Visit note: spraying contractor, orchards and small fields

The customer runs a fleet of spraying machines, flies them every day in season and pays for all the repairs. They want an agricultural crop spraying quadcopter for plots that a tractor can't reach. We would plan for 1,000 a year.

What they need:
- 10 litres (10 kg) of spray a flight, put out in 5 minutes or less, over a swath of at least 3 m from 2 m above the crop. Nothing may drip on the turns.
- Ten minutes of hover with a full tank.
- Take-off mass no more than 30 kg.
- It must run on their battery packs: 44.4 V, 16 Ah, 210 x 160 x 90 mm, 4.4 kg. We may fit our own plug to the packs' leads. Packs are changed at every landing, in gloves.
- One person gets it ready for the pickup without tools. It then stands in a space 800 x 800 mm and 700 mm high.
- It lands fully loaded on tracks and stubble. Apart from what it stands on, nothing may hang lower than 100 mm.
- It works outdoors in the wet, with spray and fertiliser on everything, and is hosed down each evening.
- A broken blade, arm or leg is changed in their own yard with hand tools. They aim for half an hour and don't want to send machines back.

Price: they will pay about 6,000 euros without packs, so factory cost has to stay under 2,500. They compare spare-part prices closely, most of all for what breaks in a crash.

Our side: the usual workshop for machining, sheet metal, tube, casting, plastics and rubber, with regular suppliers for motors, electronics, pumps and fittings.

## Design

**What the flight asks**

1. *Mass and load cases.* I budget 15 kg with the battery and an empty tank, so 25 kg full. I size the drives for 27 kg, because airframes gain weight. Hover then takes 27 / 4 = 6.75 kgf (66 N) a rotor. For hard landings I allow 3 g on the two front feet: 27 x 9.81 x 3 / 2 = about 400 N each.

2. *Rotors.* Big slow discs save battery. With 776 mm propellers the ideal power at 66 N is about 500 W each. With real blades and motors I allow 3,700 W in all, or 83 A at 44.4 V. Ten minutes uses 83 / 6 = 13.8 Ah, 86% of the pack. Rotor axes 700 mm from the centre lie 990 mm apart, which leaves 214 mm between discs.

**Getting it onto the pickup**

3. *Folding arms.* With fixed arms the motors alone would span 990 + 90 = 1,080 mm, propellers off. Arms that come off would need a power connector at each root, opened daily in the wet. So each arm folds 130 degrees about an upright pin, with its wires left in. The blades fold back along the arm, and the machine is then about 700 mm square.

4. *The lock.* At full thrust a rotor lifts about 14 kgf (137 N), so the fold carries 137 x 0.45 = 62 N m. A latch on one side would leave the hinge pin's play in the joint. Instead, two half shells close round the joint and a ribbed sleeve screws over them by hand. Its 2 degree cone can advance 4.5 mm to take up wear. A swing-out clip holds the neighbouring arm when folded.

5. *Tubes.* Carbon tube would be lighter, but arms and legs are what crashes break, and the price aim counts there. I use 1 mm wall 6061-T6: 40 mm at the root, 35 mm outboard. At full thrust the root tube sees 137 x 0.552 = 76 N m where it leaves its seat, about 65 MPa. The outer tube has about 55 MPa where it leaves the hinge.

**Where 10 kg of liquid and 4.4 kg of battery sit**

6. *Tank and pack.* A battery on the body would block the electronics and raise the weight. I put the tank between the legs under the body, with a trough in its top for the pack. The pack slides in from the rear on rubber pads, under two straps. Liquid and battery both stay near the centre line.

7. *Tank making.* At 1,000 a year I rotomould the tank in HDPE, since its tool costs less than one for blow moulding. Its size scatters, so it hangs from four collars that slide on the legs before they are pinched. It holds 11.3 litres to the brim.

8. *Landing gear.* The legs are 24 mm tube, splayed 17 degrees to skids 519 mm apart. The lowest hanging part, the outlet elbow, is 111 mm up. In a nose-first landing each skid levers on its front leg: 400 x (247 + 64) / 128 = 970 N when the skid's tip lands first. Bending and thrust together then stress the leg at its socket to about 315 MPa, over the 276 MPa yield of 6061-T6. The leg's wall must grow from 1 to 1.5 mm, which brings this down to about 225 MPa. A still harder landing can bend a leg. The skids are 7075-T6, because their ends overhang the clamps.

**Spray**

9. *Nozzles.* A boom would be one more thing to fold and break. One nozzle on a rod under each rotor uses the downwash. Four 110 degree tips at 0.6 l/min and 3 bar give 2.4 l/min, so 10 litres take 4.2 minutes. A diaphragm valve at each nozzle opens at 0.7 bar. The tank's head is about 0.01 bar, so flow stops with the pump.

**Drive and supply**

10. *Motor.* I choose direct drive: no gearbox to seal. At 115 rpm/V the torque constant is 9.55 / 115 = 0.083 N m/A. The rated 2.4 N m at 3,000 rpm takes 29 A, and the 5 N m peak takes 60 A. Thrust follows torque, so full thrust is 5 / 2.4 = 2.1 times hover. Two 12 x 24 x 6 mm bearings stand 20 mm apart, preloaded by a wave washer.

11. *Blades.* They are glass-filled nylon, moulded and cheap to replace. I estimate 2.6 kN of pull at 4,400 rpm, which is about 20 MPa on average across the eye and two to three times that at its bore. This is still to be tested: soaked blades must survive repeated runs above that speed, or get a thicker eye. One M5 bolt releases a blade.

12. *Wiring.* The pack feeds a heavy-copper board through 6 AWG leads and an anti-spark plug. Each arm carries two 12 AWG leads and a signal pair, coiled to allow for the fold and gripped by a rubber bung on each side of it. The spray hose runs 40 mm below the arm's axis and clears the lock sleeve by 7.2 mm.

**Making**

- Hinges, sleeves, clips, sockets and blades: moulded PA6-GF30. At 3,000 to 4,000 a year the tools pay. Hinge and sleeve threads are cut afterwards.
- Motor mounts, clamp caps, stator bases, bell caps and skid tees: die-cast A380, then turned, drilled or tapped where they have to fit. The two tee halves share one casting.
- Frame plates: 2 mm 7075-T6, laser-cut. No tool, and the outline can change.
- Arm seats and tank hangers: slices of extrusion.
- Arms, legs and skids: sawn tube, drilled in jigs where riveted.
- Canopy and lower shell: moulded ASA, which stands sunlight.
- Gaskets, pads and bungs: die-cut.
- Bought: stators, magnets, speed controllers, bearings, pump, flow meter, nozzle holders, push-in fittings, hoses, flight electronics.

**Assembly and service**

1. Stand the distribution board on the bottom plate and screw on the four arm roots.
2. Offer up the lower shell with its camera, then both landing frames. Fit the tail switch through the shell's rear wall.
3. Pin on the arms, complete with mount, rod and nozzle. Fit controllers, pull the leads through, push in the bungs and close the clamps.
4. Plug in and screw on the motors.
5. Fit top plate, electronics deck, antenna mast and canopy.
6. Raise the tank with its pump, screw it to the hangers, then pinch these on the legs.
7. Push in the hoses and connect three sealed plugs.
8. Fit propellers, slide in the battery and close the straps.

The canopy's four screws are reached from below with a long key, with the battery out and the tank in place. An arm is replaced as a unit, since its tube is bonded and riveted into the hinge. For the same reason a leg is replaced with its socket.

**Check against the brief**

- 10 litres: met, 11.3 to the brim.
- Emptied within 5 minutes: met by calculation, 4.2.
- Swath of 3 m: to be tested. The fans reach further on paper, but downwash and wind decide.
- No dripping: to be tested.
- Ten minutes' hover: to be tested. On paper a new pack has 14% left; at 27 kg, one aged below 13.8 Ah falls short. We must ask the customer at what capacity they retire packs; if it is lower, the machine has to get lighter.
- 30 kg: met, 25 kg on budget. The pieces may add up to about 27 kg, which also passes.
- Customer's pack: met; the tray is made to its size, with a floor of 210 x 160 mm and 124 mm of height under the body for its 90.
- 800 x 800 x 700 mm without tools: met, about 700 x 700 x 626.
- 100 mm underneath: met, 111.
- Loaded landings: not met as drawn. A hard nose-first landing bends the front legs until they get the 1.5 mm wall. The moulded sockets are not proven; they must be tested at the same load, and thickened if they crack.
- Wet work and hosing: to be tested. The motors will rely on varnish and potting, and their bearings on seals; the parts list doesn't ask for these yet and must.
- Pack change in gloves: to be tested.
- Repairs in half an hour: to be timed. Changing an arm means opening the canopy and deck, and a leg has a nut under the canopy.
- Cost: not costed. Aluminium tube, the rotomoulded tank, the shared tee casting and moulded blades serve it. Parts and labour must be priced against the 2,500 euros before release, and so must the spare blade, arm and leg.

Weak spots:
- Four rotors give no reserve if one stops, so the rotor outlets have no fuses. The flight controller must keep the machine inside a fence set back from people, by a distance still to be worked out, which may leave field edges unsprayed. A test must show that a shorted arm lead blows the pack's fuse before it burns; otherwise each outlet needs a fuse that carries full thrust.
- Pulling the battery plug is the only isolation; there is no stop button. The radio must stop the drives before anyone reaches in between the propellers; after that, one stray command could start them during a pack change. So a sealed 16 mm push switch in the tail, pressed before the plug is pulled, latches and keeps them off until it is pressed again. The flight controller must then hold them off for ten seconds more, so that the hand is out from between the propellers. Its changeover contact shows up a broken or shorted lead, which also keeps them off. The flight controller heeds the switch only while the drives stand still, so a fault in it can't stop them in flight.
- At 83 A the 85 A board terminals and 90 A plug run close to their ratings, and full thrust passes these for seconds. Both must be larger, chosen by a heat test at hover with bursts of full thrust; they will cost more.
- At nominal voltage full thrust may fall to about 1.8 times hover.
- The hinge shell's stress, about 60 MPa at full thrust, is an estimate to be tested. A break drops the machine, so soaked, warm hinges must survive repeated loads above full thrust, or get thicker and heavier.

Open points, not yet in the model that follows; all hold up its release:
- fence and short-circuit test
- larger plug and terminals
- hinge test
- thicker leg wall and socket test
- blade test
- motor varnish, potting and bearing seals in the parts list
- costing

design.py (build123d, millimetres) builds the pieces and their assembly, and ends with product, the parts list, where each made piece names the folder of its shop programs. Its other words: bodies: what moves as one, the first standing still; joins: how the copies of a body hold; joints: a tree, each at 0 in the pose drawn; stops: copies that meet at the end of a range; springs: their two ends; order: each copy with the way it comes from, and how far; show: about six seconds of the product at work; comes_out: pulls right out; carries: the load of its use; yearly: how many are made in a year; spec: the ratings, loads, sizes and flows of such a product; drives: what moves each axis; tools: tool points with their payload; balances: it walks, flies, swims or balances; harnesses: wires and cables with their ends, holds and runs, cut to length. Part 1 of 4:

FILE: design.py
"""Crop spraying quadcopter: a tank for 10 litres (11.3 to the brim), four folding arms, a nozzle under each rotor."""
import functools
import math

from build123d import *


def tan(angle):
    return math.tan(math.radians(angle))


def polar(radius, angle):
    return radius * math.cos(math.radians(angle)), radius * math.sin(math.radians(angle))


def corners(x0, x1, y0, y1):
    return [(x0, y0), (x1, y0), (x1, y1), (x0, y1)]


def mirrored(half):
    """A whole outline from its half on +x."""
    return [*half, *[(-x, y) for x, y in reversed(half) if x]]


# Layout: the nose points to -y, the machine's left is +x. Body and arm pieces are drawn about the height of the arm axes.
REACH = 700  # centre to rotor
ARM_Z = 492
ARM_ANGLES = (-45, 45, 135, 225)
ARM_NAMES = ("front left", "rear left", "rear right", "front right")
ROTOR_ANGLES = (31, 14, 36, 91)
ROTOR_HANDS = (-1, 1, -1, 1)  # 1 turns anticlockwise from above
DRAFT = 1
BORE_DRAFT = 0.5
CLEAR = {3: 3.4, 4: 4.5, 5: 5.5}
PITCH = {3: 0.5, 4: 0.7, 5: 0.8}
PILOT = 2.4  # for 2.9 thread-forming screws
RIVET_HOLE = 3.3
HEEL_NIP = 0.2  # the cast clamps close so far on their tubes before the heels bear; their screws are tightened to 0.6 N m
BEAD_TURN = 10  # where a thread starts
BEAD_H, BEAD_FLANK, BEAD_PLAY, BEAD_GROOVE = 1.8, 1.2, 0.4, 2.2  # buttress threads of the tank: height, middle to bearing flank, radial play, and the groove in the cap

# Shells
WALL, LIP, LIP_IN, LIP_PLAY = 2, 2, 1.05, 0.2  # the lower shell's lip stands in a groove in the canopy's rim
RIM, CORD_H, CORD_SET = 3.3, 1.5, 1  # a sponge cord in that groove, free and squeezed
CORNER_R = 162  # centre to the flat that an arm passes through
CORNER_X = 137
CORNER_Y = CORNER_R * math.sqrt(2) - CORNER_X
NOSE_Y = -132
BODY_PLAN = mirrored([(46, NOSE_Y), (56, -126), (CORNER_Y, -CORNER_X), (CORNER_X, -CORNER_Y), (141, -14), (141, 14), (CORNER_X, CORNER_Y), (CORNER_Y, CORNER_X), (50, 130)])
BODY_ROUND, SHELL_DRAFT = 12, 3
CROWN_Z, CROWN_R, BROW_R = 53, 640, 8
CHANNEL_HALF = 56
BROW = [(-150, 20), (-80, 55)]  # the facet over the nose
BELLY_Z, CHIN_Z, CHIN_HALF = -40, -64, 51
CHIN_END = 64
STEP_X, STEP_HALF, STEP_Z = 86, 94, -27  # the raised floor over the legs
SEAL_HOLE = 48
COVER_SCREWS = [(x, y) for x in (-59, 59) for y in (-112, 112)]
COVER_JOINT_Z, COVER_INSERT_D, COVER_INSERT_L = 26, 4, 6
CAMERA_Z, CAMERA_SCREW_X = -25, 24
AERIAL_Y, AERIAL_Z, AERIAL_X = 72, -12, 172
SWITCH_Z, SWITCH_D, SWITCH_L = -13, 16, 20  # in the tail; it keeps the drives off during a pack change
BATTERY_WIRE, PUMP_CABLE, SENSOR_CABLE, GPS_CABLE = 7.2, 4.5, 3.6, 3
LARGE_GROMMET, SMALL_GROMMET, GPS_GROMMET = 16.5, 12.5, 5  # their holes; each closes on one cable
LEAD_X, LEAD_Y, GPS_LEAD_X, GPS_LEAD_Z = 71, 26, 78, -7
LEAD_WINDOW = 32  # in the bottom plate: the grommets under it hold the leads well clear of its edge
BATTERY_GROMMETS = [(-LEAD_X, y, BELLY_Z) for y in (-LEAD_Y, LEAD_Y)]
SENSOR_GROMMETS = [(28, -110, CHIN_Z), (LEAD_X, -LEAD_Y, BELLY_Z)]  # level sensor, flow meter
PUMP_GROMMET = (LEAD_X, LEAD_Y, BELLY_Z)

# Tank, drawn about the floor
TANK_WALL, TANK_ROUND = 3, 12
TANK_FLOOR, TANK_TOP, TROUGH_Z, TROUGH_HALF, TROUGH_FRONT = 168, 335, 299, 88, -108
LEG_SPLAY, LEG_Y, LEG_TOP_X, LEG_D = 17, 64, 123, 24
LEG_TOP_Z = ARM_Z + STEP_Z
HANGER_DOWN, HANGER_STAND = 187, 16.5  # along the leg; from the leg's axis to the tank
FLANK = [(LEG_TOP_X + (LEG_TOP_Z - z) * tan(LEG_SPLAY) - HANGER_STAND / math.cos(math.radians(LEG_SPLAY)), z) for z in (260, 294)]
SHOULDER, FLUTE_HALF, FLUTE_DEPTH = (FLANK[1], (127, TANK_TOP)), 13, 3
FLUTES = [(LEG_Y - FLUTE_HALF, 190), (-190, FLUTE_HALF - LEG_Y)]  # in the shoulders behind the legs; they run out toward the ends
TANK_FRONT_VIEW = mirrored([(60, TANK_FLOOR), FLANK[0], *SHOULDER])
TANK_SIDE_VIEW = [(-134, 160), (96, 160), (146, 205), (171, 209), (177, 256), (166, 304), (127, 345), (-138, 345), (-162, 218)]
TANK_PLAN = mirrored([(80, -172), (176, -62), (176, 84), (92, 196)])
NECK_Y, NECK_Z, NECK_TILT, NECK_R = -216, 327, 15, 55
NECK_UNDER = [(-276, 304), (-150, 212)]
FILLER_D, FILLER_H, FILLER_BORE, FILLER_PITCH, FILLER_BEAD, FILLER_TURNS = 98, 21, 86, 5, 7.5, 1.5
SUMP_Y, SUMP_Z, OUTLET_Z, OUTLET_D, OUTLET_BORE, OUTLET_PITCH, OUTLET_BEAD, OUTLET_TURNS = -100, 156, 143, 37, 30, 4, 2.4, 2.25
PUMP_SCREWS = [(x, y) for x in (-40, 40) for y in (20, 70)]
TRAY_SCREWS = [(x, y) for x in (-109, 109) for y in (-20, 20)]
STRAP_YS, STRAP_W, STRAP_T = (-LEG_Y, LEG_Y), 20, 1.5
TANK_INSERTS = {4: (9, 10), 5: (10, 12)}  # outside and length, by thread

# Centre frame
PLATE_T, PLATE_SIDE = 2, 133
SEAT_HALF, SEAT_WIDE, SEAT_FLANGE = 23, 29, 6
SEAT_FROM, SEAT_TO = 106, 148
SEAT_SCREW_Y = 23
SEAT_SCREW_XS = (LEG_Y * math.sqrt(2) + SEAT_SCREW_Y, 141)
SEAT_RIVET_X = 127
PLATE_WAIST, WELL_HALF, WELL_CORNER = 102, 76, 44
HATCH_X, HATCH_Y = 79, 63
POST_R, LOW_POST, HIGH_POST = 58, 10, 40
BOARD_HALF, BOARD_T, BOARD_ROUND = 47, 1.6, 6
TERMINALS, TERMINAL_W, TERMINAL_H, LUG_T = [(-21, -36), (-36, -21)], 10, 7, 1.5  # minus and plus of the main lead
TERMINAL_PITCH, TERMINAL_PIN = 4.435, 1.85  # the REDCUBE terminal's holes
BOARD_Z = LOW_POST - SEAT_HALF
HATCH_Z = BOARD_Z + BOARD_T + HIGH_POST
DECK_Z = HATCH_Z + PLATE_T
POSTS = [polar(POST_R, a) for a in (0, 90, 180, 270)]

# Arms: x runs out along the arm from the centre of the machine
TUBE_WALL = 1
ROOT_D, ROOT_TO, SEAL_BORE = 40, 236, 38.8  # the seal is squeezed 18% between tube and shells
TUBE_D, TUBE_FROM, TUBE_TO = 35, 254, 652
SOCKET_WALL, GLUE = 3, 0.1
HINGE_FROM, HINGE_RIVET_XS = 186, (197, 216)
PIN_X, PIN_Y, PIN_HOLE = 250, 33, 5.1
LUG_IN, LUG_OUT, LUG_R, KNUCKLE_R, STOP_R, STOP_REACH = 19.5, 24, 9, 7, 8, 20
FOLD, SPLIT = 130, 0.1
SLEEVE_FROM, CONE_ANGLE, THROAT_R, FORK_TO = 276, 2, 19, PIN_X + LUG_R + 1
TAKE_UP = 4.5  # the sleeve can be screwed so much further up its cone
COLLAR_TO, KNUCKLE_HALF = SLEEVE_FROM - TAKE_UP, LUG_IN - 0.1
CRADLE_RIB_W = 10  # a rib from each lug to the collar carries the arm's bending past the cradle's neck
THREAD_D, THREAD_PITCH, THREAD_FROM, THREAD_TO = 45, 3, 309, 334
CRADLE_TO, KNUCKLE_TO, KNUCKLE_RIVET_XS, COLLAR_R, RELIEF_TO = 306, 344, (289, 298), 25, 283
SLEEVE_D, SLEEVE_RIB_D, SLEEVE_RIB_L, SLEEVE_TO, SLEEVE_RIBS = 53, 57, 61, 346, 14
SLEEVE_THREAD = (THREAD_FROM + TAKE_UP + 1.5 - SLEEVE_FROM, THREAD_TO + 4 - SLEEVE_FROM)
SLEEVE_TURNS, SLEEVE_OFF_TURNS = 11, 21  # until the hinge is free, and until the whole sleeve has passed the thread
CLIP_REACH, CLIP_T, CLIP_JAW, CLIP_MOUTH, CLIP_RANGE = 60, 16, 3, 32.2, [-2, 170]  # it lets go at 44 N or more, twice the folded arm's weight
CLIP_HALF, CLIP_BOSS_D, CLIP_WASHER_T = 18.5, 12, 1.5  # the fork squeezes a rubber washer on each end of the clip
ROOT_CLIP_X, ARM_CLIP_X, HOSE_CLIP_W, HOSE_Z, HOSE_SCREW_Z, HOSE_NECK, HOSE_BOSS = 179, 458, 9, -40, -28, 4, 9.5
HOSE_D, HOSE_BEND = 8, 30
BUNG_T, BUNG_SQUEEZE, BUNG_HOLE, BUNG_HOLE_Z, BUNG_SLIT = 8, 0.6, 9, -6, 1  # rubber bungs clamp the drive lead on both sides of the fold and close the tubes
BUNG_XS = (SEAT_FROM + 1, TUBE_TO - 1 - BUNG_T)
FUNNEL_FROM, FUNNEL_WALL, FUNNEL_R = TUBE_FROM - 1.5, 1.2, 11.4
MAST_D, MAST_FROM, MAST_TO, MAST_SOCKET, GPS_D, GPS_H = 5, 23, 127, 30, 65, 13

# Landing gear
FOAM_D, FOAM_L, SKID_D, SKID_L = 36, 97, 18, 494
FOAM_WALL = (FOAM_D - SKID_D + 1) / 2
LEG_L = (LEG_TOP_Z - FOAM_D / 2) / math.cos(math.radians(LEG_SPLAY))  # from the body to the skid's axis
LEG_FROM, SOCKET_TO, SOCKET_RIVET, SOCKET_FLANGE = 10, 42, 30, 4.5
LIMITER_D, LIMITER_PRESS, LIMITER_HEAD, LIMITER_HEAD_T = 7, 0.05, 10, 1  # sleeves take the leg screws' squeeze past flange and shell
TEE_FLOOR, TEE_TOP, TEE_HALF, TEE_GAP, TEE_EAR, TEE_WALL = 21, 47, 15, 0.3, 5, 2.5
TEE_SCREWS = [(-18.5, 40), (18.5, 40), (0, 14.6), (-9, -12.3), (9, -12.3)]
TEE_RELIEF = corners(-21, 21, -14.8, TEE_TOP)  # between the heels
HANGER_W, HANGER_D, HANGER_SLIT, HANGER_EARS = 24, 29, 1.6, (-9, 9)
HANGER_PINCH = [(15, z) for z in (-5.5, 5.5)]  # close to the leg in deep ears, and tightened to 0.6 N m
HANGER_TAB, HANGER_TAB_T, HANGER_HOLE = 22, 4, 6.6  # the wide hole and the sliding clamp take up the tank's scatter

# Drives: about the rotor's axis, at the height of the arm's
POD_D, POD_FLOOR, POD_WALL, POD_DRAFT, POD_BOSS_Z = 90, -26, 2.5, 2, -29
TROUGH_FROM, CLAMP_GAP, EAR_T, MOUNT_RIVET_X = -97, 0.5, 5, -68
CLAMP_XS, EAR_REACH = (-83, -74), 29
CLAMP_SCREWS = [(x, y) for x in CLAMP_XS for y in (-24.5, 24.5)]
CLAMP_RELIEF = corners(TROUGH_FROM, 0, -27, 27)  # between the cap's heels
BASE_SCREW_R, BASE_SCREW_Z = 36.5, -5
BASE_SCREWS = [polar(BASE_SCREW_R, a) for a in ARM_ANGLES]
ROD_SCREWS = [polar(15, a) for a in ARM_ANGLES]
LENS_PLAN, LENS_H = corners(-50, -24, -11, 11), 13
WEEP_X, WEEP_D = (LENS_PLAN[0][0] + LENS_PLAN[1][0]) / 2, 3.5  # drains the lens, the lowest room of the pod
BASE_FROM, BASE_TO, CAST_STOCK = -1.5, 3, 0.6
BEARING_BORE, BEARING_D, BEARING_W, SPACER_L = 12, 24, 6, 20  # 6901 ball bearings
SHAFT_SPACER_D, SHAFT_SPACER_BORE, SHAFT_SPACER_L = 15, 12.1, SPACER_L - 0.15  # backs the upper inner ring, and is short enough to leave the preload to the washer
BEARING_ZS = (BASE_FROM, BASE_FROM + BEARING_W + SPACER_L)
BEARING_TOP = BEARING_ZS[1] + BEARING_W
TOWER_TOP, TOWER_LIP_D = BEARING_TOP + 2, 21
RETAINER_D, RETAINER_T = 48, 1.5
RETAINER_SCREWS = [polar(20, a) for a in (30, 150, 270)]
COIL_R = 35
PHASE_SLOT = corners(-7.5, 7.5, COIL_R - 5, COIL_R + 5)
STATOR_D, STATOR_BORE, STATOR_FROM, STATOR_H, SLOTS, POLES = 81, 56, 9, 20, 36, 42  # 8120 stator
AIR_GAP, MAGNET_T = 0.4, 2
YOKE_BORE = STATOR_D + 2 * (AIR_GAP + MAGNET_T)
BELL_D, YOKE_FROM, YOKE_TO, BELL_TOP, BELL_BOSS_D = 89, 4.5, 33, 37.5, 34
BELL_SPIGOT = YOKE_BORE - 0.05
BEARING_PRESS, BEARING_SLIP, SHAFT_SLIP = 0.01, 0.02, 0.01  # only the upper outer ring is pressed; the shaft slides through both inner rings
WAVE_D, WAVE_BORE, WAVE_T, WAVE_H = 15.6, 12.8, 0.2, 0.9  # a wave washer under the bell preloads the pair against the circlip
SHAFT_END, SHAFT_HEAD_D, SHAFT_HEAD_H, SHAFT_PRESS = -5, 16, 2, 0.04
CIRCLIP_Z, CIRCLIP_GROOVE, CIRCLIP_SLOT = BASE_FROM - 1, 11.5, 1.1  # DIN 471 12 x 1

# Propellers
HUB_Z, HUB_T, HUB_PLATE_T, HUB_BLOCK, HUB_CHEEK = 45, 4, 4, (12.5, 14), 24
HUB_SCREWS = [(x, y) for x in (-9, 9) for y in (-9, 9)]
BLADE_PIVOT, BLADE_ROOT_D, BLADE_ROOT_T, WASHER_T, BUSH_D = 34, 34, 8, 1, 14
BLADE_BOSS_D, BLADE_RIM_T = 20, 6  # the eye is thickest at its bore, where the stress peaks
HUB_GAP = BLADE_ROOT_T + 2 * WASHER_T
HUB_TOP = HUB_Z + HUB_T + HUB_GAP + HUB_PLATE_T
# radius, leading edge, trailing edge, thickness, blade angle, rise
BLADE = [(38, 14, -14, 5.6, 0, 0), (50, 14.5, -16, 5.6, 1, 0), (64, 15.5, -23, 5.5, 7, 0), (82, 17.5, -34, 5.3, 13.5, 0), (104, 20, -42, 5, 15, 0), (120, 20.5, -43.5, 4.9, 14.5, 0.2),
         (135, 21, -43, 4.8, 14, 0.5), (180, 20, -39, 4.4, 12, 1.5), (230, 18, -33, 3.9, 10.5, 2.5), (280, 15, -28, 3.3, 9.5, 4), (325, 12, -24, 2.7, 8.5, 5), (360, 8, -20, 2.2, 8, 6),
         (378, 3, -18, 1.8, 7.5, 6.5), (388, -6, -16, 1.4, 7, 7)]
TRAILING_EDGE, BLADE_RANGE = 0.9, (-104, 111)

# Drop rods and nozzles
FLANGE_D, FLANGE_T, FLANGE_END, ROD_SOCKET_D = 38, 5, -74, 20.5
ROD_D, ROD_WALL, ROD_TOP, ROD_END = 16, 1, POD_BOSS_Z - FLANGE_T, -198
ROD_PIN_ZS = (-62, -189)
ROD_SLOT_Z, ROD_SLOT_L, ROD_SLOT_W = -85, 18, 7
NOZZLE_Z, NOZZLE_END, NOZZLE_THREAD, NOZZLE_TOP = -217, -36, 20, 35  # the nozzle's pieces are drawn about its valve's axis
VALVE_SEAT, VALVE_THREAD, KNOB_THREAD, KNOB_FROM, KNOB_TO = 22, 26, 16, 28, 45
FINE_PITCH = 1.5
NUT_FROM, NUT_TO, STEM_FROM, STEM_TO, TIP_CAP_TOP = 13.5, 20.3, 30.5, 36.5, -25  # the threads' ends
SEALING_T, SEALING_SET = 1, 0.8  # rubber washers, free and squeezed
TIP_SEAT, TAIL_Z = NOZZLE_END - SEALING_SET, ROD_END - NOZZLE_Z + SEALING_SET
INLET_BORE = [(0, 4.4), (2.05, 4.4), (2.2, ROD_END - NOZZLE_Z), (0, ROD_END - NOZZLE_Z)]
TIP_BORE = [(0, 2.4), (2.3, 2.4), (2.6, -13), (5.4, -15), (5.7, NOZZLE_END), (0, NOZZLE_END)]
DIAPHRAGM_D, DIAPHRAGM_T, PLUNGER_T = 24, 1, 2
SPRING_D, SPRING_WIRE, VALVE_LIFT = 7, 0.7, 2.3
SPRING_FROM = VALVE_SEAT + DIAPHRAGM_T + PLUNGER_T
SPRING_L = KNOB_TO - 2.5 - SPRING_FROM
DROP_HOSE_D, DROP_SLOPE, DROP_BEND, REDUCER_AT = 6, 20, 22, (-45, 0, -67)

# Caps, tray and battery
GASKET_T, GASKET_SQUEEZE, LINER_T, LINER_SQUEEZE = 3, 0.6, 3, 1  # rubber at the outlet, closed-cell foam at the filler
CAP_ROOF, CAP_GROOVE_END = FILLER_H + LINER_T - LINER_SQUEEZE, 18.5
CAP_D, CAP_H, CAP_TOP_T, CAP_RIBS, VENT_D, TETHER_L, TETHER_ANGLE = 108, 23, 2.5, 24, 8, 32, 112
BREATHER_D, BREATHER_L = 4.2, 7
OUTLET_CAP_D, OUTLET_FLOOR_T, SENSOR_TURN, NIPPLE_L = 45.6, 3, -38, 7
OUTLET_RIM, OUTLET_GROOVE_END, OUTLET_WINDOW = 1, 15.5, 31  # the cap turns round a plate that carries elbow and sensor
OUTLET_FLAT = 18  # on the plate's rim, for the gate's stub
OUTLET_SEAT = OUTLET_Z - GASKET_T + GASKET_SQUEEZE
OUTLET_PLATE_Z = OUTLET_SEAT - OUTLET_FLOOR_T
PORT_AT, PORT_D, PORT_PITCH, PORT_L, SENSOR_AT, SENSOR_D = polar(-4.5, SENSOR_TURN), 13.16, 1.337, 15, polar(9.9, SENSOR_TURN), 5  # G1/4 and M5
TRAY_T, TRAY_EAR, TRAY_REACH, TRAY_SLOT = 1.5, 28, 118, 7.5
TRAY_Z = TROUGH_Z + STRAP_T
BATTERY_HALF, BATTERY_FRONT, BATTERY_REAR, BATTERY_H = 80, -98, 112, 90
BATTERY_PAD, BATTERY_PAD_T, BATTERY_PAD_X = (16, 190), 2, 70  # rubber strips against sliding
BATTERY_Z = TRAY_Z + TRAY_T + BATTERY_PAD_T
BOOT_X, BOOT_Z, BOOT_L = -57, 70, 6
PLUG_AT, PLUG_WAY = (-215, 131, 265), (3, 0, 4)

# Plumbing
SUCTION_D, PUSH_IN = 10, 12
ELBOW_TURN, ELBOW_REACH, ELBOW_DROP = 20, 27, 17
METER_AT, METER_HALF = (129, 1, 137), 30
PUMP_Z, PUMP_PORT_Y, PUMP_PORT_X, PUMP_FOOT = 143, 108, 40, 3
SPLITTER_X, FITTING_HALF = -84, 20
SIDE_TEE_X, SIDE_TEE_Z, SIDE_TEE_LEAN = 170, 222, 40
PUMP_SOCKET, METER_SOCKET, SENSOR_SOCKET, SENSOR_SOCKET_TURN = (29, -10, 0), (0, -12, 20), (12, 0, -9), -65  # mouths of sealed M8 sockets

# Modules on the deck
CONTROLLER, CONTROLLER_PAD = (50, 72, 14), 2
MODULE, MODULE_PAD, MODULE_X, MODULE_Y = (34, 40, 11), 1, 58, 28
CONTROLLER_PORTS, MODULE_PORTS, PORT_Z = (-20, -10, 0, 10, 20), (-10, 0, 10), 6
CAMERA_W, CAMERA_H, CAMERA_T, LAMP_X = 103, 36, 17, 34

# Catalogue parts
RIVET_D, RIVET_GRIP, RIVET_HEAD, RIVET_RIM, RIVET_CROWN, RIVET_BULB, MANDREL_D = 3.2, 4.15, 6.7, 0.45, 1.3, 4.6, 2
STANDOFF_FLATS, STANDOFF_STUD = 5.5, 6
TAIL_L, TAIL_HEX, TAIL_HEX_H, TAIL_HOSE, TAIL_BARB, TAIL_BARB_L, TAIL_BORE = 4.5, 8, 4, 4, 4.8, 14, 2.5  # M5 hose tail

ESC_PLAN, ESC_TOP, ESC_SCREWS = corners(-19, 19, -36, 4), -7.5, [(-14, -21), (14, -21)]
PHASE_SOCKET = (-7, ESC_PLAN[2][1], -16)  # MR60
BLADE_Z = HUB_Z + HUB_T + HUB_GAP / 2
LUG_FACE = LUG_OUT - (PIN_Y - 3) * tan(BORE_DRAFT)
PINS = [(PIN_X, PIN_Y), (PIN_X, -PIN_Y)]

X, Y, Z = Vector(1, 0, 0), Vector(0, 1, 0), Vector(0, 0, 1)
CUT, KEEP = Mode.SUBTRACT, Mode.INTERSECT
BOTH = (1, -1)


def facing(at, way):
    """The plane at a point whose normal is way."""
    return Plane(origin=at, z_dir=way)


def outline(points, radius=0, inset=0):
    """A polygon with rounded corners, set in by inset."""
    with BuildSketch() as flat:
        clockwise = sum(a[0] * b[1] - a[1] * b[0] for a, b in zip(points, [*points[1:], points[0]])) < 0
        Polygon(*(points[::-1] if clockwise else points), align=None)
        if radius:
            fillet(flat.vertices(), radius)
        if inset:
            offset(amount=-inset, kind=Kind.INTERSECTION)
    return flat.sketch


def prism(shape, start, end, lean=0, plane=Plane.XY, mode=Mode.ADD):
    """Extrudes a sketch or a list of corners from start to end along the plane's normal; its sides lean in by that angle."""
    shape, base = outline(shape) if isinstance(shape, list) else shape, plane.offset(start)
    with BuildPart() as solid:
        extrude(base * shape, amount=end - start, dir=plane.z_dir)
        if lean:
            sides = [f for f in solid.faces() if abs(f.normal_at().dot(plane.z_dir)) < 0.5]
            draft(sides, base, lean if end > start else -lean)
    add(solid.part, mode=mode)


def turned(points, plane=Plane.XY, mode=Mode.ADD, radius=0):
    """Revolves (radius, height) corners about the plane's normal."""
    with BuildSketch(Plane(plane.origin, x_dir=plane.x_dir, z_dir=-plane.y_dir)) as section:
        add(outline(points))
        if radius:
            fillet([v for v in section.vertices() if v.X > 0.01], radius)
    revolve(section.sketch, Axis(plane.origin, plane.z_dir), mode=mode)


def post(at, way, length, d, lean=0, mode=Mode.ADD):
    """A round boss from at along way; its side leans in by that angle."""
    turned([(0, 0), (d / 2, 0), (d / 2 - length * tan(lean), length), (0, length)], facing(at, way), mode)


def hole(at, way, length, d, lean=0):
    post(at, way, length, d, lean, CUT)


def drilled(holes):
    """Holes (at, way, depth, diameter)."""
    for at, way, depth, d in holes:
        hole(at, way, depth, d)


def core_radius(d, pitch):
    return d / 2 - 0.54 * pitch


def nut_bore(d, pitch, inner, mouth, threaded=True):
    """Two corners of an inside thread at its major diameter, or of the drafted core hole in which it is cut."""
    r = core_radius(d, pitch)
    return [(d / 2, inner), (d / 2, mouth)] if threaded else [(r, inner), (r + abs(mouth - inner) * tan(BORE_DRAFT), mouth)]


def screw_bead(radius, pitch, start, turns, neck):
    """The moulded buttress thread of a neck; its flat flank faces the tank."""
    with BuildPart() as bead:
        with BuildSketch(Plane.XZ) as section:
            add(outline([(radius + high, z) for high, z in ((-0.5, -BEAD_FLANK), (BEAD_H - 0.2, -BEAD_FLANK), (BEAD_H, 0.2 - BEAD_FLANK), (BEAD_H, -0.2), (-0.5, BEAD_FLANK))]))
        sweep(section.sketch, Edge.make_helix(pitch, turns * pitch, radius), is_frenet=True)
    add(neck.location * Pos(0, 0, start) * Rot(0, 0, BEAD_TURN) * bead.part)


def groove_radius(neck_d):
    return neck_d / 2 + BEAD_H + BEAD_PLAY


def cap_thread(neck_d, pitch, start, end, turn=0):
    """The groove in a cap that stands turned on its neck; its flank lies under the neck's."""
    flank = end - BEAD_GROOVE
    with BuildPart(mode=Mode.PRIVATE) as groove:
        with BuildSketch(Plane.XZ) as section:
            add(outline(corners(neck_d / 2 - 0.6, groove_radius(neck_d), 0, BEAD_GROOVE)))
        sweep(section.sketch, Edge.make_helix(pitch, pitch, neck_d / 2), is_frenet=True)
    phase = BEAD_TURN - turn + 360 * (flank + BEAD_FLANK + 0.02 - start) / pitch
    for k in range(1, 5):
        add(Pos(0, 0, flank - k * pitch) * Rot(0, 0, phase) * groove.part, mode=CUT)


def round_socket(at, way):
    """A sealed M8 socket to IEC 61076-2-104; way points out of its mouth."""
    post(at, -way, 11, 7.8)
    hole(at, -way, 7, 5.6)


def block(x0, x1, y0, y1, z0, z1, radius=0, mode=Mode.ADD):
    prism(outline(corners(x0, x1, y0, y1), radius), z0, z1, mode=mode)


NECK = Plane((0, NECK_Y, NECK_Z), x_dir=X, z_dir=Z.rotate(Axis.X, NECK_TILT))
SUMP = Plane((0, SUMP_Y, SUMP_Z), x_dir=X, z_dir=-Z)
NOSE = Plane((0, NOSE_Y - CAMERA_Z * tan(SHELL_DRAFT), CAMERA_Z), x_dir=X, z_dir=(-Y).rotate(Axis.X, SHELL_DRAFT))
LEG_TOPS = [Rot(0, 0, turn) * Pos(LEG_TOP_X, y, LEG_TOP_Z) for turn in (0, 180) for y in (-LEG_Y, LEG_Y)]
LEGS = [top * Rot(0, -LEG_SPLAY, 0) for top in LEG_TOPS]  # a leg runs down its own -z
HANGERS = [leg * Pos(0, 0, -HANGER_DOWN) * Rot(turn, 0, 0) for leg, turn in zip(LEGS, (180, 0, 180, 0))]  # the tabs point to the middle
HANGER_SEATS = [hanger * facing((-HANGER_STAND, -HANGER_TAB, 0), X).location for hanger in HANGERS]
TRAY_SEATS = [Pos(x, y, TANK_TOP) for x, y in TRAY_SCREWS]
PUMP_SEATS = [facing((x, y, TANK_FLOOR), -Z).location for x, y in PUMP_SCREWS]


def shell_wall(k, share, z, side):
    """The plane of the lower shell's wall, at that share of the way from the k-th corner of its plan to the next."""
    a, b = Vector(BODY_PLAN[k]), Vector(BODY_PLAN[k + 1])
    out = (b - a).cross(Z).normalized()
    at = a + (b - a) * share + (Z + out * tan(SHELL_DRAFT)) * z
    way = Vector(side * out.X, out.Y, -tan(SHELL_DRAFT))
    return Plane((side * at.X, at.Y, at.Z), x_dir=Z.cross(way), z_dir=way)


AERIAL_WALLS = [shell_wall(5, (AERIAL_Y - BODY_PLAN[5][1]) / (CORNER_Y - BODY_PLAN[5][1]), AERIAL_Z, side) for side in BOTH]
SWITCH_WALL = shell_wall(8, 0.5, SWITCH_Z, 1)
GPS_WALL = shell_wall(1, (GPS_LEAD_X - BODY_PLAN[1][0]) / (CORNER_Y - BODY_PLAN[1][0]), GPS_LEAD_Z, -1)


@functools.cache
def canopy_form(inset=0):
    with BuildPart() as channel:
        prism(outline(corners(-CHANNEL_HALF - inset, CHANNEL_HALF + inset, -110, 160)), 0, 70)
        with Locations(Location((0, -10, CROWN_Z - 1 - CROWN_R), (0, 90, 0))):
            Sphere(CROWN_R - inset, mode=CUT)
    with BuildPart() as form:
        prism(outline(BODY_PLAN, BODY_ROUND, inset), 0, CROWN_Z + 2, SHELL_DRAFT)
        with Locations(Location((0, 0, CROWN_Z - CROWN_R), (0, 90, 0))):
            Sphere(CROWN_R - inset, mode=KEEP)
        fillet(form.faces().filter_by(GeomType.SPHERE).edges(), BROW_R - inset)
        prism(outline([(-150, -10), *BROW, (-80, 70), (160, 70), (160, -10)], 0, inset), -150, 150, plane=Plane.YZ, mode=KEEP)
        add(channel.part, mode=CUT)
    return form.part


def arm_openings():
    for angle in ARM_ANGLES:
        hole((*polar(CORNER_R - 10, angle), 0), (*polar(1, angle), 0), 20, SEAL_HOLE)


@functools.cache
def make_canopy():
    with BuildPart() as bosses:
        for x, y in COVER_SCREWS:
            post((x, y, COVER_JOINT_Z), Z, 20, 7.5, -DRAFT)
            hole((x, y, COVER_JOINT_Z), Z, 9.5, COVER_INSERT_D)
        add(canopy_form(WALL / 2), mode=KEEP)
    with BuildPart() as room:
        add(canopy_form(WALL))
        prism(outline(BODY_PLAN, BODY_ROUND, RIM), 0, CROWN_Z, BORE_DRAFT, mode=KEEP)
    with BuildPart() as groove:
        prism(outline(BODY_PLAN, BODY_ROUND, LIP_IN - LIP_PLAY), 0, LIP + CORD_SET, SHELL_DRAFT)
        prism(outline(BODY_PLAN, BODY_ROUND, WALL + LIP_PLAY), 0, LIP + CORD_SET, -BORE_DRAFT, mode=CUT)
    with BuildPart() as canopy:
        add(canopy_form())
        add(room.part, mode=CUT)
        add(bosses.part)
        add(groove.part, mode=CUT)
        arm_openings()
    return canopy.part


def seam_cord(angle):
    """The length of sponge cord between two arm seals, on the side that lies at this angle."""
    with BuildPart() as cord:
        prism(outline(BODY_PLAN, BODY_ROUND, LIP_IN), LIP + CORD_SET - CORD_H, LIP + CORD_SET)
        prism(outline(BODY_PLAN, BODY_ROUND, WALL + 0.15), 0, LIP + CORD_SET, mode=CUT)
        prism([(0, 0), polar(300, angle - 45), polar(300, angle + 45)], 0, 2 * LIP, mode=KEEP)
        arm_openings()
    return cord.part


def make_front_cord():
    return seam_cord(-90)


def make_side_cord():
    return seam_cord(0)


def make_rear_cord():
    return seam_cord(90)


@functools.cache
def belly_form(inset=0):
    plan = outline(BODY_PLAN, BODY_ROUND, inset)
    with BuildPart() as chin:
        prism(plan, 0, CHIN_Z - 2, SHELL_DRAFT)
        prism(outline(mirrored([(CHIN_HALF - 2, CHIN_Z), (CHIN_HALF + 1, BELLY_Z + 12)]), 4, inset), -150, 150, plane=Plane.XZ, mode=KEEP)
        rise = [(-160, 30), (-160, CHIN_Z - 9), (-10, CHIN_Z - 9), (CHIN_END, BELLY_Z), (CHIN_END + 20, BELLY_Z + 9), (CHIN_END + 20, 30)]
        prism(outline(rise, 0, inset), -170, 170, plane=Plane.YZ, mode=KEEP)
    with BuildPart() as form:
        prism(plan, 0, BELLY_Z + inset, SHELL_DRAFT)
        fillet(form.faces().sort_by(Axis.Z)[0].edges(), 5 - inset)
        add(chin.part)
        for side in BOTH:
            prism(outline(corners(side * STEP_X, side * 170, -STEP_HALF, STEP_HALF), 8, -inset), STEP_Z + inset, -80, -SHELL_DRAFT, mode=CUT)
    return form.part


def shell_holes():
    """Holes that are drilled in the lower shell's walls: camera screws, camera lead, aerials, GPS lead, tail switch."""
    spots = [(NOSE.shift_origin(NOSE.origin + X * x), d) for x, d in ((-CAMERA_SCREW_X, CLEAR[3]), (CAMERA_SCREW_X, CLEAR[3]), (0, 10))]
    return [(p.origin, -p.z_dir, WALL + 1, d) for p, d in [*spots, *[(wall, 6.5) for wall in AERIAL_WALLS], (GPS_WALL, GPS_GROMMET), (SWITCH_WALL, SWITCH_D + 0.2)]]


@functools.cache
def make_lower_shell(holes=True):
    with BuildPart() as lip:
        prism(outline(BODY_PLAN, BODY_ROUND, LIP_IN), 0, LIP, SHELL_DRAFT)
        prism(outline(BODY_PLAN, BODY_ROUND, WALL), 0, LIP, mode=CUT)
    with BuildPart() as shell:
        add(belly_form())
        add(belly_form(WALL), mode=CUT)
        add(lip.part)
        for x, y in COVER_SCREWS:  # screw wells
            post((x, y, COVER_JOINT_Z), -Z, COVER_JOINT_Z - BELLY_Z - 1, 10.5, -DRAFT)
            hole((x, y, COVER_JOINT_Z - WALL), -Z, 70, 7, -DRAFT)
            hole((x, y, COVER_JOINT_Z), -Z, WALL, CLEAR[3])
        arm_openings()
        for spots, d in ((BATTERY_GROMMETS, LARGE_GROMMET), ([*SENSOR_GROMMETS, PUMP_GROMMET], SMALL_GROMMET)):
            drilled([(at, Z, WALL, d) for at in spots])
        for x, y in leg_screws():
            hole((x, y, STEP_Z), Z, WALL, LIMITER_D + 1)
        drilled(shell_holes() if holes else [])
    return shell.part


def rounded(core, radius):
    """A convex core grown all round, so that its edges have that radius."""
    return core.solid().offset_3d([], radius, kind=Kind.ARC)


def flute_core(side, front, rear):
    """A wedge that lies on the tank's shoulder."""
    low, high = (Vector(side * x, z) for x, z in SHOULDER)
    low, high = low - (high - low) / 2, high + (high - low) / 2
    with BuildPart(mode=Mode.PRIVATE) as wedge:
        prism([(low.X, low.Y), (low.X, high.Y), (high.X, high.Y)], FLUTE_DEPTH - rear, -FLUTE_DEPTH - front, plane=Plane.XZ)
    return wedge.part


@functools.cache
def tank_form(inset=0):
    """The closed tank as it leaves the mould, or with inset the room in it."""
    with BuildPart() as hull:
        prism(outline(TANK_FRONT_VIEW, 0, TANK_ROUND), -200, 200, plane=Plane.XZ)
        prism(outline(TANK_SIDE_VIEW, 0, TANK_ROUND), -200, 200, plane=Plane.YZ, mode=KEEP)
        prism(outline(TANK_PLAN, 0, TANK_ROUND), 100, 400, mode=KEEP)
    with BuildPart() as neck:
        with BuildSketch(NECK.offset(-7)):
            with Locations((0, 60)):
                SlotCenterToCenter(120, 2 * (NECK_R - 7), rotation=90)
        extrude(amount=-150)
        prism(outline([*NECK_UNDER, (-118, NECK_UNDER[1][1]), (-118, TANK_TOP + 5), (-300, TANK_TOP + 5)], 0, 7), -60, 60, plane=Plane.YZ, mode=KEEP)
    with BuildPart() as trough:
        block(-TROUGH_HALF + 4, TROUGH_HALF - 4, TROUGH_FRONT + 4, 220, TROUGH_Z + 4, 380)
    with BuildPart() as form:
        add(rounded(hull.part, TANK_ROUND - inset))
        add(rounded(trough.part, 4 + inset), mode=CUT)
        fillet(form.edges(Select.NEW), 7 - inset)
        add(rounded(neck.part, 7 - inset))
        fillet(form.edges(Select.NEW), 3 + inset)
        for side in BOTH:
            for front, rear in FLUTES:
                add(rounded(flute_core(side, front, rear), FLUTE_DEPTH + inset), mode=CUT)
        filler, outlet = FILLER_D / 2 - inset, OUTLET_D / 2 - inset
        foot = [(filler + 0.6 * inset, -8), (filler + 0.6 * inset, -inset), (filler, -0.4 * inset)] if inset else [(filler, -8)]
        turned([(0, -8), *foot, (filler, FILLER_H - inset), (0, FILLER_H - inset)], NECK)
        turned([(0, OUTLET_Z + inset), (outlet, OUTLET_Z + inset), (outlet, SUMP_Z + inset / 2), (outlet + 12, TANK_FLOOR + inset / 2), (outlet + 12 + inset, TANK_FLOOR + 4), (0, TANK_FLOOR + 4)],
               facing((0, SUMP_Y, 0), Z))
        if not inset:
            screw_bead(filler, FILLER_PITCH, FILLER_BEAD, FILLER_TURNS, NECK)
            screw_bead(outlet, OUTLET_PITCH, OUTLET_BEAD, OUTLET_TURNS, SUMP)
        for seats, d in ((HANGER_SEATS, 5), (TRAY_SEATS, 4), (PUMP_SEATS, 4)):  # blind bosses round the inserts
            for seat in seats:
                r, deep = TANK_INSERTS[d][0] / 2 + inset, TANK_INSERTS[d][1] + inset
                tip = [(r, inset * 0.6 - deep), (r - inset * 0.6, -deep)] if inset else [(r, -deep)]
                turned([(0, 1), (r, 1), *tip, (0, -deep)], Plane(seat), CUT)
    return form.part


def tank_mouths():
    return [(NECK.offset(FILLER_H).origin, -NECK.z_dir, TANK_WALL + 1, FILLER_BORE), ((0, SUMP_Y, OUTLET_Z), Z, TANK_WALL + 1, OUTLET_BORE)]


@functools.cache
def make_tank():
    with BuildPart() as tank:
        add(tank_form())
        add(tank_form(TANK_WALL), mode=CUT)
        drilled(tank_mouths())
    return tank.part


ALONG = Plane.YZ  # its normal runs along the arm


def seat_screws():
    return [(x, side * SEAT_SCREW_Y) for x in SEAT_SCREW_XS for side in BOTH]


def on_arms(points):
    """Points given on one arm, on all four."""
    return [tuple(Vector(*p).rotate(Axis.Z, angle))[:2] for angle in ARM_ANGLES for p in points]


def socket_screws():
    """About a leg's top: two screws go on into the arm seat, the third takes a nut."""
    inner, outer = [Vector(x, -SEAT_SCREW_Y).rotate(Axis.Z, 45) - Vector(LEG_TOP_X, LEG_Y) for x in SEAT_SCREW_XS]
    return [(inner.X, 0), (outer.X, outer.Y), (outer.X, -outer.Y)]


def leg_screws():
    return [tuple((top * Pos(*p)).position)[:2] for top in LEG_TOPS for p in socket_screws()]


def leg_nuts():
    return [(x, y) for x, y in leg_screws() if abs(y) < LEG_Y - 1]


def plate_corners():
    edge = SEAT_WIDE + 1
    waist = PLATE_WAIST * math.sqrt(2) - edge
    return on_arms([(waist, -edge), (SEAT_TO + 1, -edge), (SEAT_TO + 1, edge), (waist, edge)])


def make_bottom_plate():
    """Its sides reach out over the heels of the leg sockets."""
    waist, tip, _, _ = plate_corners()[:4]
    front = [waist, tip, (PLATE_SIDE, PLATE_SIDE + tip[1] - tip[0])]
    with BuildPart() as plate:
        with BuildSketch():
            add(outline(mirrored([*front, *[(x, -y) for x, y in front[::-1]]]), 5))
            with Locations(*on_arms(seat_screws()), *leg_nuts()):
                Circle(CLEAR[4] / 2, mode=CUT)
            with Locations(*POSTS):
                Circle(CLEAR[3] / 2, mode=CUT)
            with GridLocations(2 * LEAD_X, 2 * LEAD_Y, 2, 2):
                Circle(LEAD_WINDOW / 2, mode=CUT)
            Circle(45, mode=CUT)
        extrude(amount=PLATE_T)
    return plate.part


def make_top_plate():
    well = mirrored([(WELL_CORNER, -WELL_HALF), (WELL_HALF, -WELL_CORNER), (WELL_HALF, WELL_CORNER), (WELL_CORNER, WELL_HALF)])
    with BuildPart() as plate:
        with BuildSketch():
            add(outline(plate_corners(), 5))
            add(outline(well, 10), mode=CUT)
            with Locations(*on_arms(seat_screws())):
                Circle(CLEAR[4] / 2, mode=CUT)
        extrude(amount=PLATE_T)
    return plate.part


def make_deck_hatch():
    with BuildPart() as hatch:
        with BuildSketch():
            RectangleRounded(2 * HATCH_X, 2 * HATCH_Y, 12)
            with Locations(*POSTS):
                Circle(CLEAR[3] / 2, mode=CUT)
        extrude(amount=PLATE_T)
    return hatch.part


def seat_section(bore=ROOT_D + GLUE):
    with BuildSketch() as section:
        Circle(ROOT_D / 2 + SOCKET_WALL)
        Rectangle(2 * SEAT_WIDE, 2 * SEAT_HALF - 2, mode=KEEP)
        with GridLocations(0, 2 * SEAT_HALF - SEAT_FLANGE, 1, 2):
            RectangleRounded(2 * SEAT_WIDE, SEAT_FLANGE, 1)
        fillet([v for v in section.vertices() if abs(v.X) < SEAT_SCREW_Y - 2], 1.5)
        Circle(bore / 2, mode=CUT)
    return section.sketch


def cross_holes(x, d, ways, depth=6):
    """Rivet holes into a round of diameter d on the arm's axis."""
    return [(X * x + way * d / 2, -way, depth, RIVET_HOLE) for way in ways]


def seat_rivets():
    return cross_holes(SEAT_RIVET_X, ROOT_D + 2 * SOCKET_WALL, (Y, -Y))


def hinge_rivets():
    return [h for x in HINGE_RIVET_XS for h in cross_holes(x, ROOT_D + 2 * SOCKET_WALL, (Z, -Z))]


def knuckle_rivets():
    return [h for x in KNUCKLE_RIVET_XS for h in cross_holes(x, TUBE_D + 2 * SOCKET_WALL, (Y,))]


def mount_rivets(axis=REACH):
    return cross_holes(axis + MOUNT_RIVET_X, TUBE_D + 2 * SOCKET_WALL, (-Z,))


def seat_threads():
    return [((x, y, side * SEAT_HALF), -side * Z, SEAT_FLANGE + 0.5, 4) for side in BOTH for x, y in seat_screws()]


def make_arm_seat():
    with BuildPart() as seat:
        prism(seat_section(), SEAT_FROM, SEAT_TO, plane=ALONG)
        chamfer(seat.faces().sort_by(Axis.X)[-1].inner_wires()[0].edges(), 0.5)
        drilled(seat_threads() + seat_rivets())
    return seat.part


def tube(d, wall, start, end, plane=Plane.XY):
    turned(corners(d / 2 - wall, d / 2, start, end), plane)


def make_root_tube():
    with BuildPart() as root:
        tube(ROOT_D, TUBE_WALL, SEAT_FROM, ROOT_TO, ALONG)
        drilled(seat_rivets() + hinge_rivets())
    return root.part


def make_arm_tube():
    with BuildPart() as arm:
        tube(TUBE_D, TUBE_WALL, TUBE_FROM, TUBE_TO, ALONG)
        drilled(knuckle_rivets() + mount_rivets())
    return arm.part


def bung(d):
    """Its slit takes the lead in, and closes when the bung is pushed into the tube."""
    with BuildPart() as disc:
        with BuildSketch():
            Circle(d / 2 - TUBE_WALL + BUNG_SQUEEZE / 2)
            with Locations((0, BUNG_HOLE_Z)):
                Circle(BUNG_HOLE / 2, mode=CUT)
                Rectangle(BUNG_SLIT, d, align=(Align.CENTER, Align.MAX), mode=CUT)
        extrude(amount=BUNG_T)
    return disc.part


def make_root_bung():
    return bung(ROOT_D)


def make_arm_bung():
    return bung(TUBE_D)


def funnel_side():
    r = (TUBE_D - GLUE) / 2 - TUBE_WALL
    return [(r, TUBE_FROM), (r - 0.1, TUBE_FROM + 10), (FUNNEL_R, KNUCKLE_RIVET_XS[0] - 6), (FUNNEL_R - 0.4, KNUCKLE_RIVET_XS[1] + 6)]


def funnel_bore():
    side = [(r - FUNNEL_WALL, x) for r, x in funnel_side()]
    with BuildPart() as bore:
        turned([(0, FUNNEL_FROM), (TUBE_D / 2 - 0.9, FUNNEL_FROM), (side[0][0] + 0.4, FUNNEL_FROM + 0.4), *side, (0, side[-1][1])], ALONG)
    return bore.part


def make_cable_funnel():
    """Covers the arm tube's cut edge and leads the wires past the rivets' tails"""
    side, rim = funnel_side(), TUBE_D / 2 - 0.1
    with BuildPart() as funnel:
        turned([(0, FUNNEL_FROM), (rim, FUNNEL_FROM), (rim, TUBE_FROM), *side, (0, side[-1][1])], ALONG)
        add(funnel_bore(), mode=CUT)
    return funnel.part


def make_arm_seal():
    bore, groove, rim = SEAL_BORE / 2, SEAL_HOLE / 2 + 0.3, SEAL_HOLE / 2 + 4
    inner, outer = CORNER_R - WALL - 1.6, CORNER_R + 0.1
    with BuildPart() as seal:
        turned([(bore, inner - 2), (rim - 2, inner - 2), (rim - 2, inner), (groove, inner), (groove, outer), (rim, outer), (rim, outer + 1.5), (bore + 2.5, outer + 3.5),
                (bore + 2, outer + 7), (bore, outer + 7)], ALONG)
    return seal.part


def pin_holes(ys=(PIN_Y, -PIN_Y), half=LUG_OUT):
    return [((PIN_X, y, half), -Z, 2 * half, PIN_HOLE) for y in ys]


def cone(x):
    """A corner on the cone with which the sleeve draws the hinge's halves together."""
    return THREAD_D / 2 + 0.2 + (THREAD_FROM - x) * tan(CONE_ANGLE), x


def hinge_shell(start):
    r = THROAT_R + 2.5
    return [(0, start), (r, start), (r, COLLAR_TO - 2.8), (COLLAR_R, COLLAR_TO - 2.5), (COLLAR_R, COLLAR_TO - 0.1), cone(COLLAR_TO), cone(CRADLE_TO - 1), (r + 0.5, CRADLE_TO)]

def make_root_hinge(holes=True):
    """The inner half of the hinge: a socket, a fork for the arm and one for the clip, and a cradle for the arm tube."""
    with BuildPart() as lug:
        with BuildSketch(Plane.XY.offset(LUG_IN)) as plan:
            add(outline([(PIN_X - 27, 0), (FORK_TO - 0.6, 0), (PIN_X + LUG_R, PIN_Y + LUG_R), (PIN_X - 16, PIN_Y + LUG_R)]))
            fillet(plan.vertices().group_by(Axis.Y)[-1].sort_by(Axis.X)[-1], LUG_R)
            mirror(about=Plane.XZ)
            add(outline([(PIN_X - 27, 0), (PIN_X, 0), (PIN_X, PIN_Y + LUG_R), (PIN_X - STOP_R + 1, PIN_Y + STOP_REACH), (PIN_X - STOP_R - 5.5, PIN_Y + STOP_REACH)]))  # backs the stop
            add(outline(corners(PIN_X, COLLAR_TO - 1, -CRADLE_RIB_W, 0)))
            fillet(plan.vertices().sort_by_distance((FORK_TO, -CRADLE_RIB_W))[0], LUG_R)
        extrude(amount=LUG_OUT - LUG_IN)
        with BuildPart(mode=KEEP):
            for side in BOTH:
                prism(corners(200, 270, LUG_IN, LUG_OUT), 0, side * 55, BORE_DRAFT, Plane.XZ)
        mirror(about=Plane.XY)
    with BuildPart() as hinge:
        turned([*hinge_shell(PIN_X - 16), (0, CRADLE_TO + 1)], ALONG)
        prism([(PIN_X + 0.3, 0), (CRADLE_TO + 2, 0), (CRADLE_TO + 2, 30), (PIN_X, 30)], -30, 30, mode=CUT)
        socket = ROOT_D / 2 + SOCKET_WALL
        turned([(0, HINGE_FROM), (socket - 2, HINGE_FROM), (socket, HINGE_FROM + 0.5), (socket, ROOT_TO + 1), (THROAT_R, ROOT_TO + 4), (0, ROOT_TO + 4)], ALONG)
        add(lug.part)
        face, tip = PIN_X - STOP_R, PIN_Y + STOP_REACH
        web = corners(face - 4.2, face + (tip - 5) * tan(BORE_DRAFT), -LUG_IN - 1, LUG_IN + 1)
        prism(web, -5, -tip, BORE_DRAFT, Plane.XZ)  # its far edge stops the folded arm
        hole(X * ROOT_TO, -X, ROOT_TO - HINGE_FROM, ROOT_D + GLUE, -BORE_DRAFT)
        bore = (TUBE_D + GLUE) / 2
        turned([(0, ROOT_TO), (THROAT_R + 0.2, ROOT_TO), (THROAT_R, PIN_X + 0.3), (THROAT_R, RELIEF_TO), (bore, RELIEF_TO + 3), (bore, CRADLE_TO + 2), (0, CRADLE_TO + 2)], ALONG, CUT)
        drilled(hinge_rivets() + pin_holes() if holes else [])
    return hinge.part


def make_arm_hinge(holes=True):
    """The outer half of the hinge; its slanted cheek meets the root half's web when the arm is folded. Its thread is cut after moulding"""
    pin, normal = Vector(PIN_X, PIN_Y), Vector(*polar(1, 180 - FOLD))
    heel = pin + normal * (STOP_R - 0.4)  # set back, so that the toe bears
    toe = pin + normal * STOP_R + normal.rotate(Axis.Z, -90) * (STOP_REACH + 1)
    cheek = [(PIN_X + 2.5, 10), (toe.X, 10), (toe.X, toe.Y), (heel.X, heel.Y), (PIN_X + 2.5, PIN_Y + 3)]
    with BuildPart() as knuckle:
        prism(cheek, 0, KNUCKLE_HALF, BORE_DRAFT)
        prism(outline([(PIN_X + 5.5, 13), (toe.X - 3, 13), (toe.X - 3, 24.3), (PIN_X + 5.5, 35)], 1), KNUCKLE_HALF, 1.2, BORE_DRAFT, mode=CUT)
        post(pin, Z, KNUCKLE_HALF, 2 * KNUCKLE_R, BORE_DRAFT)
        hole(pin, Z, KNUCKLE_HALF, 4.3, -BORE_DRAFT)
        mirror(about=Plane.XY)
    with BuildPart() as hinge:
        r, neck = THREAD_D / 2, TUBE_D / 2 + SOCKET_WALL
        turned([*hinge_shell(PIN_X + 1), (r, CRADLE_TO + 1), (r, THREAD_TO - 1.5), (neck, THREAD_TO), (neck, KNUCKLE_TO - 0.5), (neck - 2, KNUCKLE_TO), (0, KNUCKLE_TO)], ALONG)
        prism([(PIN_X, SPLIT), (CRADLE_TO + 0.5, SPLIT), (CRADLE_TO + 0.9, -30), (PIN_X, -30)], -30, 30, mode=CUT)
        for side in BOTH:  # flats that go into the fork
            prism([(PIN_X, 0), (PIN_X + 1.8, 0), (PIN_X + 2.1, side * KNUCKLE_HALF), (FORK_TO, side * KNUCKLE_HALF), (FORK_TO + 1, side * 30), (PIN_X, side * 30)], -30, 30, plane=Plane.XZ, mode=CUT)
            prism(corners(KNUCKLE_RIVET_XS[0] - 4.5, KNUCKLE_RIVET_XS[1] + 4.5, neck, 30), 0, side * 15, -BORE_DRAFT, mode=CUT)  # the rivets' heads lie under the sleeve
        add(knuckle.part)
        bore = (TUBE_D + GLUE) / 2
        relief = [(bore, FORK_TO + 2), (THROAT_R, FORK_TO + 5), (THROAT_R, RELIEF_TO), (bore, RELIEF_TO + 3)]
        turned([(0, PIN_X), (bore, PIN_X), *relief, (bore, CRADLE_TO), (bore + (KNUCKLE_TO - CRADLE_TO) * tan(BORE_DRAFT), KNUCKLE_TO), (0, KNUCKLE_TO)], ALONG, CUT)
        drilled(knuckle_rivets() + pin_holes([PIN_Y], LUG_IN) if holes else [])
    return hinge.part


def make_lock_sleeve(threaded=True):
    """Its thread is cut after moulding"""
    bore, r, rib, length = THREAD_D / 2, SLEEVE_D / 2, SLEEVE_RIB_D / 2, SLEEVE_TO - SLEEVE_FROM
    (start, grip), mouth_r = SLEEVE_THREAD, cone(SLEEVE_FROM + 1)[0]
    with BuildPart() as sleeve:
        for k in range(SLEEVE_RIBS):
            prism(outline(corners(r - 1.5, rib, -2.8, 2.8), 1), 0, SLEEVE_RIB_L + 1, BORE_DRAFT, Plane.XY.rotated((0, 0, k * 360 / SLEEVE_RIBS)))
        turned([(0, 0), (rib + 1, 0), (rib + 1, SLEEVE_RIB_L - 9), (r - 1.2, SLEEVE_RIB_L), (0, SLEEVE_RIB_L)], mode=KEEP)
        turned([(mouth_r + 0.5, 0), (rib + 0.3, 0), (rib + 0.2, 3), (r, 4), (r - grip * tan(BORE_DRAFT), grip), (bore + 2.2, length), (bore + 0.45, length), (bore + 0.25, grip),
                *nut_bore(THREAD_D, THREAD_PITCH, grip, start, threaded), (bore + 0.13, start), (cone(THREAD_FROM)[0], THREAD_FROM - SLEEVE_FROM), (mouth_r, 1)])
    return sleeve.part


def make_arm_clip(holes=True):
    """About its pin; swung out, its jaw holds the folded arm next to it."""
    jaw = TUBE_D / 2 + CLIP_JAW
    root_x, root_z = polar(jaw - 1, 45)
    with BuildSketch() as side:
        with BuildLine():
            Polyline((-3, CLIP_HALF), (0, CLIP_HALF), (0, -CLIP_HALF), (-3, -CLIP_HALF))
            for up in BOTH:
                ThreePointArc((-3, up * CLIP_HALF), (-28, up * 16.5), (root_x - CLIP_REACH, up * root_z))
            Line((root_x - CLIP_REACH, root_z), (root_x - CLIP_REACH, -root_z))
        make_face()
        with Locations((-CLIP_REACH, 0)):
            Circle(jaw)
            Circle(TUBE_D / 2, mode=CUT)
        add(outline([(-CLIP_REACH, -CLIP_MOUTH / 2), (-CLIP_REACH, CLIP_MOUTH / 2), (-CLIP_REACH - 8, CLIP_MOUTH / 2), (-CLIP_REACH - 10, CLIP_MOUTH / 2 + 0.8), (-CLIP_REACH - 10, 30),
                     (-90, 30), (-90, -30), (-CLIP_REACH - 10, -30), (-CLIP_REACH - 10, -CLIP_MOUTH / 2 - 0.8), (-CLIP_REACH - 8, -CLIP_MOUTH / 2)]), mode=CUT)
    with BuildPart() as clip:
        prism(side.sketch, 0, CLIP_T / 2, DRAFT, Plane.XZ)
        for x in (-34, -24, -14):
            for z in (-9.5, 0, 9.5):
                prism(outline(corners(x - 3.8, x + 3.8, z - 3.6, z + 3.6), 1), CLIP_T / 2, 1.2, DRAFT, Plane.XZ, CUT)
        for z in (-10.8, 10.8):
            hole((-41, -CLIP_T / 2, z), Y, CLIP_T / 2 - 1.2, 3.4, DRAFT)
        block(-7.5, 1, -CLIP_T, -2.2, -30, 30, mode=CUT)
        mirror(about=Plane.XZ)
        post(-Z * CLIP_HALF, Z, 2 * CLIP_HALF, CLIP_BOSS_D)
        hole(Z * CLIP_HALF, -Z, 2 * CLIP_HALF, PIN_HOLE if holes else 4.6, 0 if holes else BORE_DRAFT)
    return clip.part


def hose_clip_holes():
    return [((0, HOSE_NECK, HOSE_SCREW_Z), -Y, HOSE_NECK - 0.5, 3.1), ((0, 0, HOSE_SCREW_Z), -Y, HOSE_BOSS + 1, PILOT)]


def hose_clip(d, mast=False, holes=True):
    """A figure of eight round tube and hose, drawn shut by a screw through its neck."""
    with BuildSketch() as band:
        Circle(d / 2 + 2.5)
        Rectangle(2 * HOSE_NECK, -HOSE_Z, align=(Align.CENTER, Align.MAX))
        add(outline(corners(-HOSE_BOSS, 0, HOSE_SCREW_Z - 2.9, HOSE_SCREW_Z + 2.9), 1))
        with Locations((0, HOSE_Z)):
            Circle(HOSE_D / 2 + 2)
    with BuildPart() as clip:
        for side in BOTH:
            prism(band.sketch, 0, side * HOSE_CLIP_W / 2, BORE_DRAFT, ALONG)
        if mast:
            post((0, 0, 0), Z, MAST_FROM + MAST_SOCKET, MAST_D + 2 * SOCKET_WALL)
            hole(Z * MAST_FROM, Z, MAST_SOCKET, MAST_D + GLUE, -BORE_DRAFT)
        for side in BOTH:
            hole((0, 0, 0), side * X, HOSE_CLIP_W, d, -BORE_DRAFT)
            hole(Z * HOSE_Z, side * X, HOSE_CLIP_W, HOSE_D, -BORE_DRAFT)
            prism(corners(-0.6, 0.6, HOSE_Z, 0), 0, side * HOSE_CLIP_W, -BORE_DRAFT, ALONG, CUT)
        drilled(hose_clip_holes() if holes else [])
    return clip.part


def make_arm_hose_clip(holes=True):
    return hose_clip(TUBE_D, holes=holes)


def make_root_hose_clip(holes=True):
    return hose_clip(ROOT_D, holes=holes)


def make_mast_clamp(holes=True):
    return hose_clip(ROOT_D, True, holes)


def make_mast():
    with BuildPart() as mast:
        post(Z * MAST_FROM, Z, MAST_TO - MAST_FROM, MAST_D)
    return mast.part


LEG_AXIS = Plane.XY.rotated((0, -LEG_SPLAY, 0))


def leg_rivets(plane=Plane.XY):
    return [(plane.from_local_coords((0, side * (LEG_D / 2 + SOCKET_WALL), -SOCKET_RIVET)), -side * Y, 6, RIVET_HOLE) for side in BOTH]


def socket_holes():
    return [((x, y, 0), -Z, SOCKET_FLANGE + 0.5, LIMITER_D) for x, y in socket_screws()] + leg_rivets(LEG_AXIS)


def make_leg_socket(holes=True):
    down = -LEG_AXIS.z_dir
    plan = [(-33, -8), (-12, -26), (2, -26), (17, -12), (17, 12), (2, 26), (-12, 26), (-33, 8)]
    with BuildPart() as socket:
        post(-down * 6, down, SOCKET_TO + 6, LEG_D + 2 * SOCKET_WALL + 2 * (SOCKET_RIVET + 6) * tan(BORE_DRAFT), BORE_DRAFT)
        for angle in (145, 215):  # gussets
            with BuildPart() as gusset:
                prism(corners(10, 29, -1.6, 1.6), 10, -32, BORE_DRAFT, Plane(LEG_AXIS.location * Rot(0, 0, angle)))
                turned([(0, 12), (27, 12), (27, 4), (14, -30), (0, -30)], LEG_AXIS, KEEP)
        split(bisect_by=Plane.XY, keep=Keep.BOTTOM)
        loft([outline(plan, 6).face(), Pos(SOCKET_FLANGE * tan(LEG_SPLAY), 0, -SOCKET_FLANGE) * outline(plan, 6, 0.2).face()], ruled=True)
        hole(down * LEG_FROM, down, SOCKET_TO, LEG_D + GLUE, -BORE_DRAFT)
        hole(down * LEG_FROM, -down, 20, LEG_D - 2, BORE_DRAFT)
        drilled(socket_holes() if holes else [])
    return socket.part


def make_leg():
    with BuildPart() as leg:
        tube(LEG_D, TUBE_WALL, TEE_FLOOR - LEG_L, -LEG_FROM)
        drilled(leg_rivets())
    return leg.part


def heels(ears, relief, start, end, plane=Plane.XY):
    """Lands that prop the tips of a clamp's ears. Within the relief the gap stays open, so the screws go on squeezing the tube."""
    with BuildSketch() as tips:
        add(ears)
        add(outline(relief), mode=CUT)
    for tip in tips.faces():
        prism(tip, start, end, POD_DRAFT, plane)


def tee_holes(d):
    return [((TEE_GAP, y, z), X, TEE_EAR - TEE_GAP, d) for y, z in TEE_SCREWS]
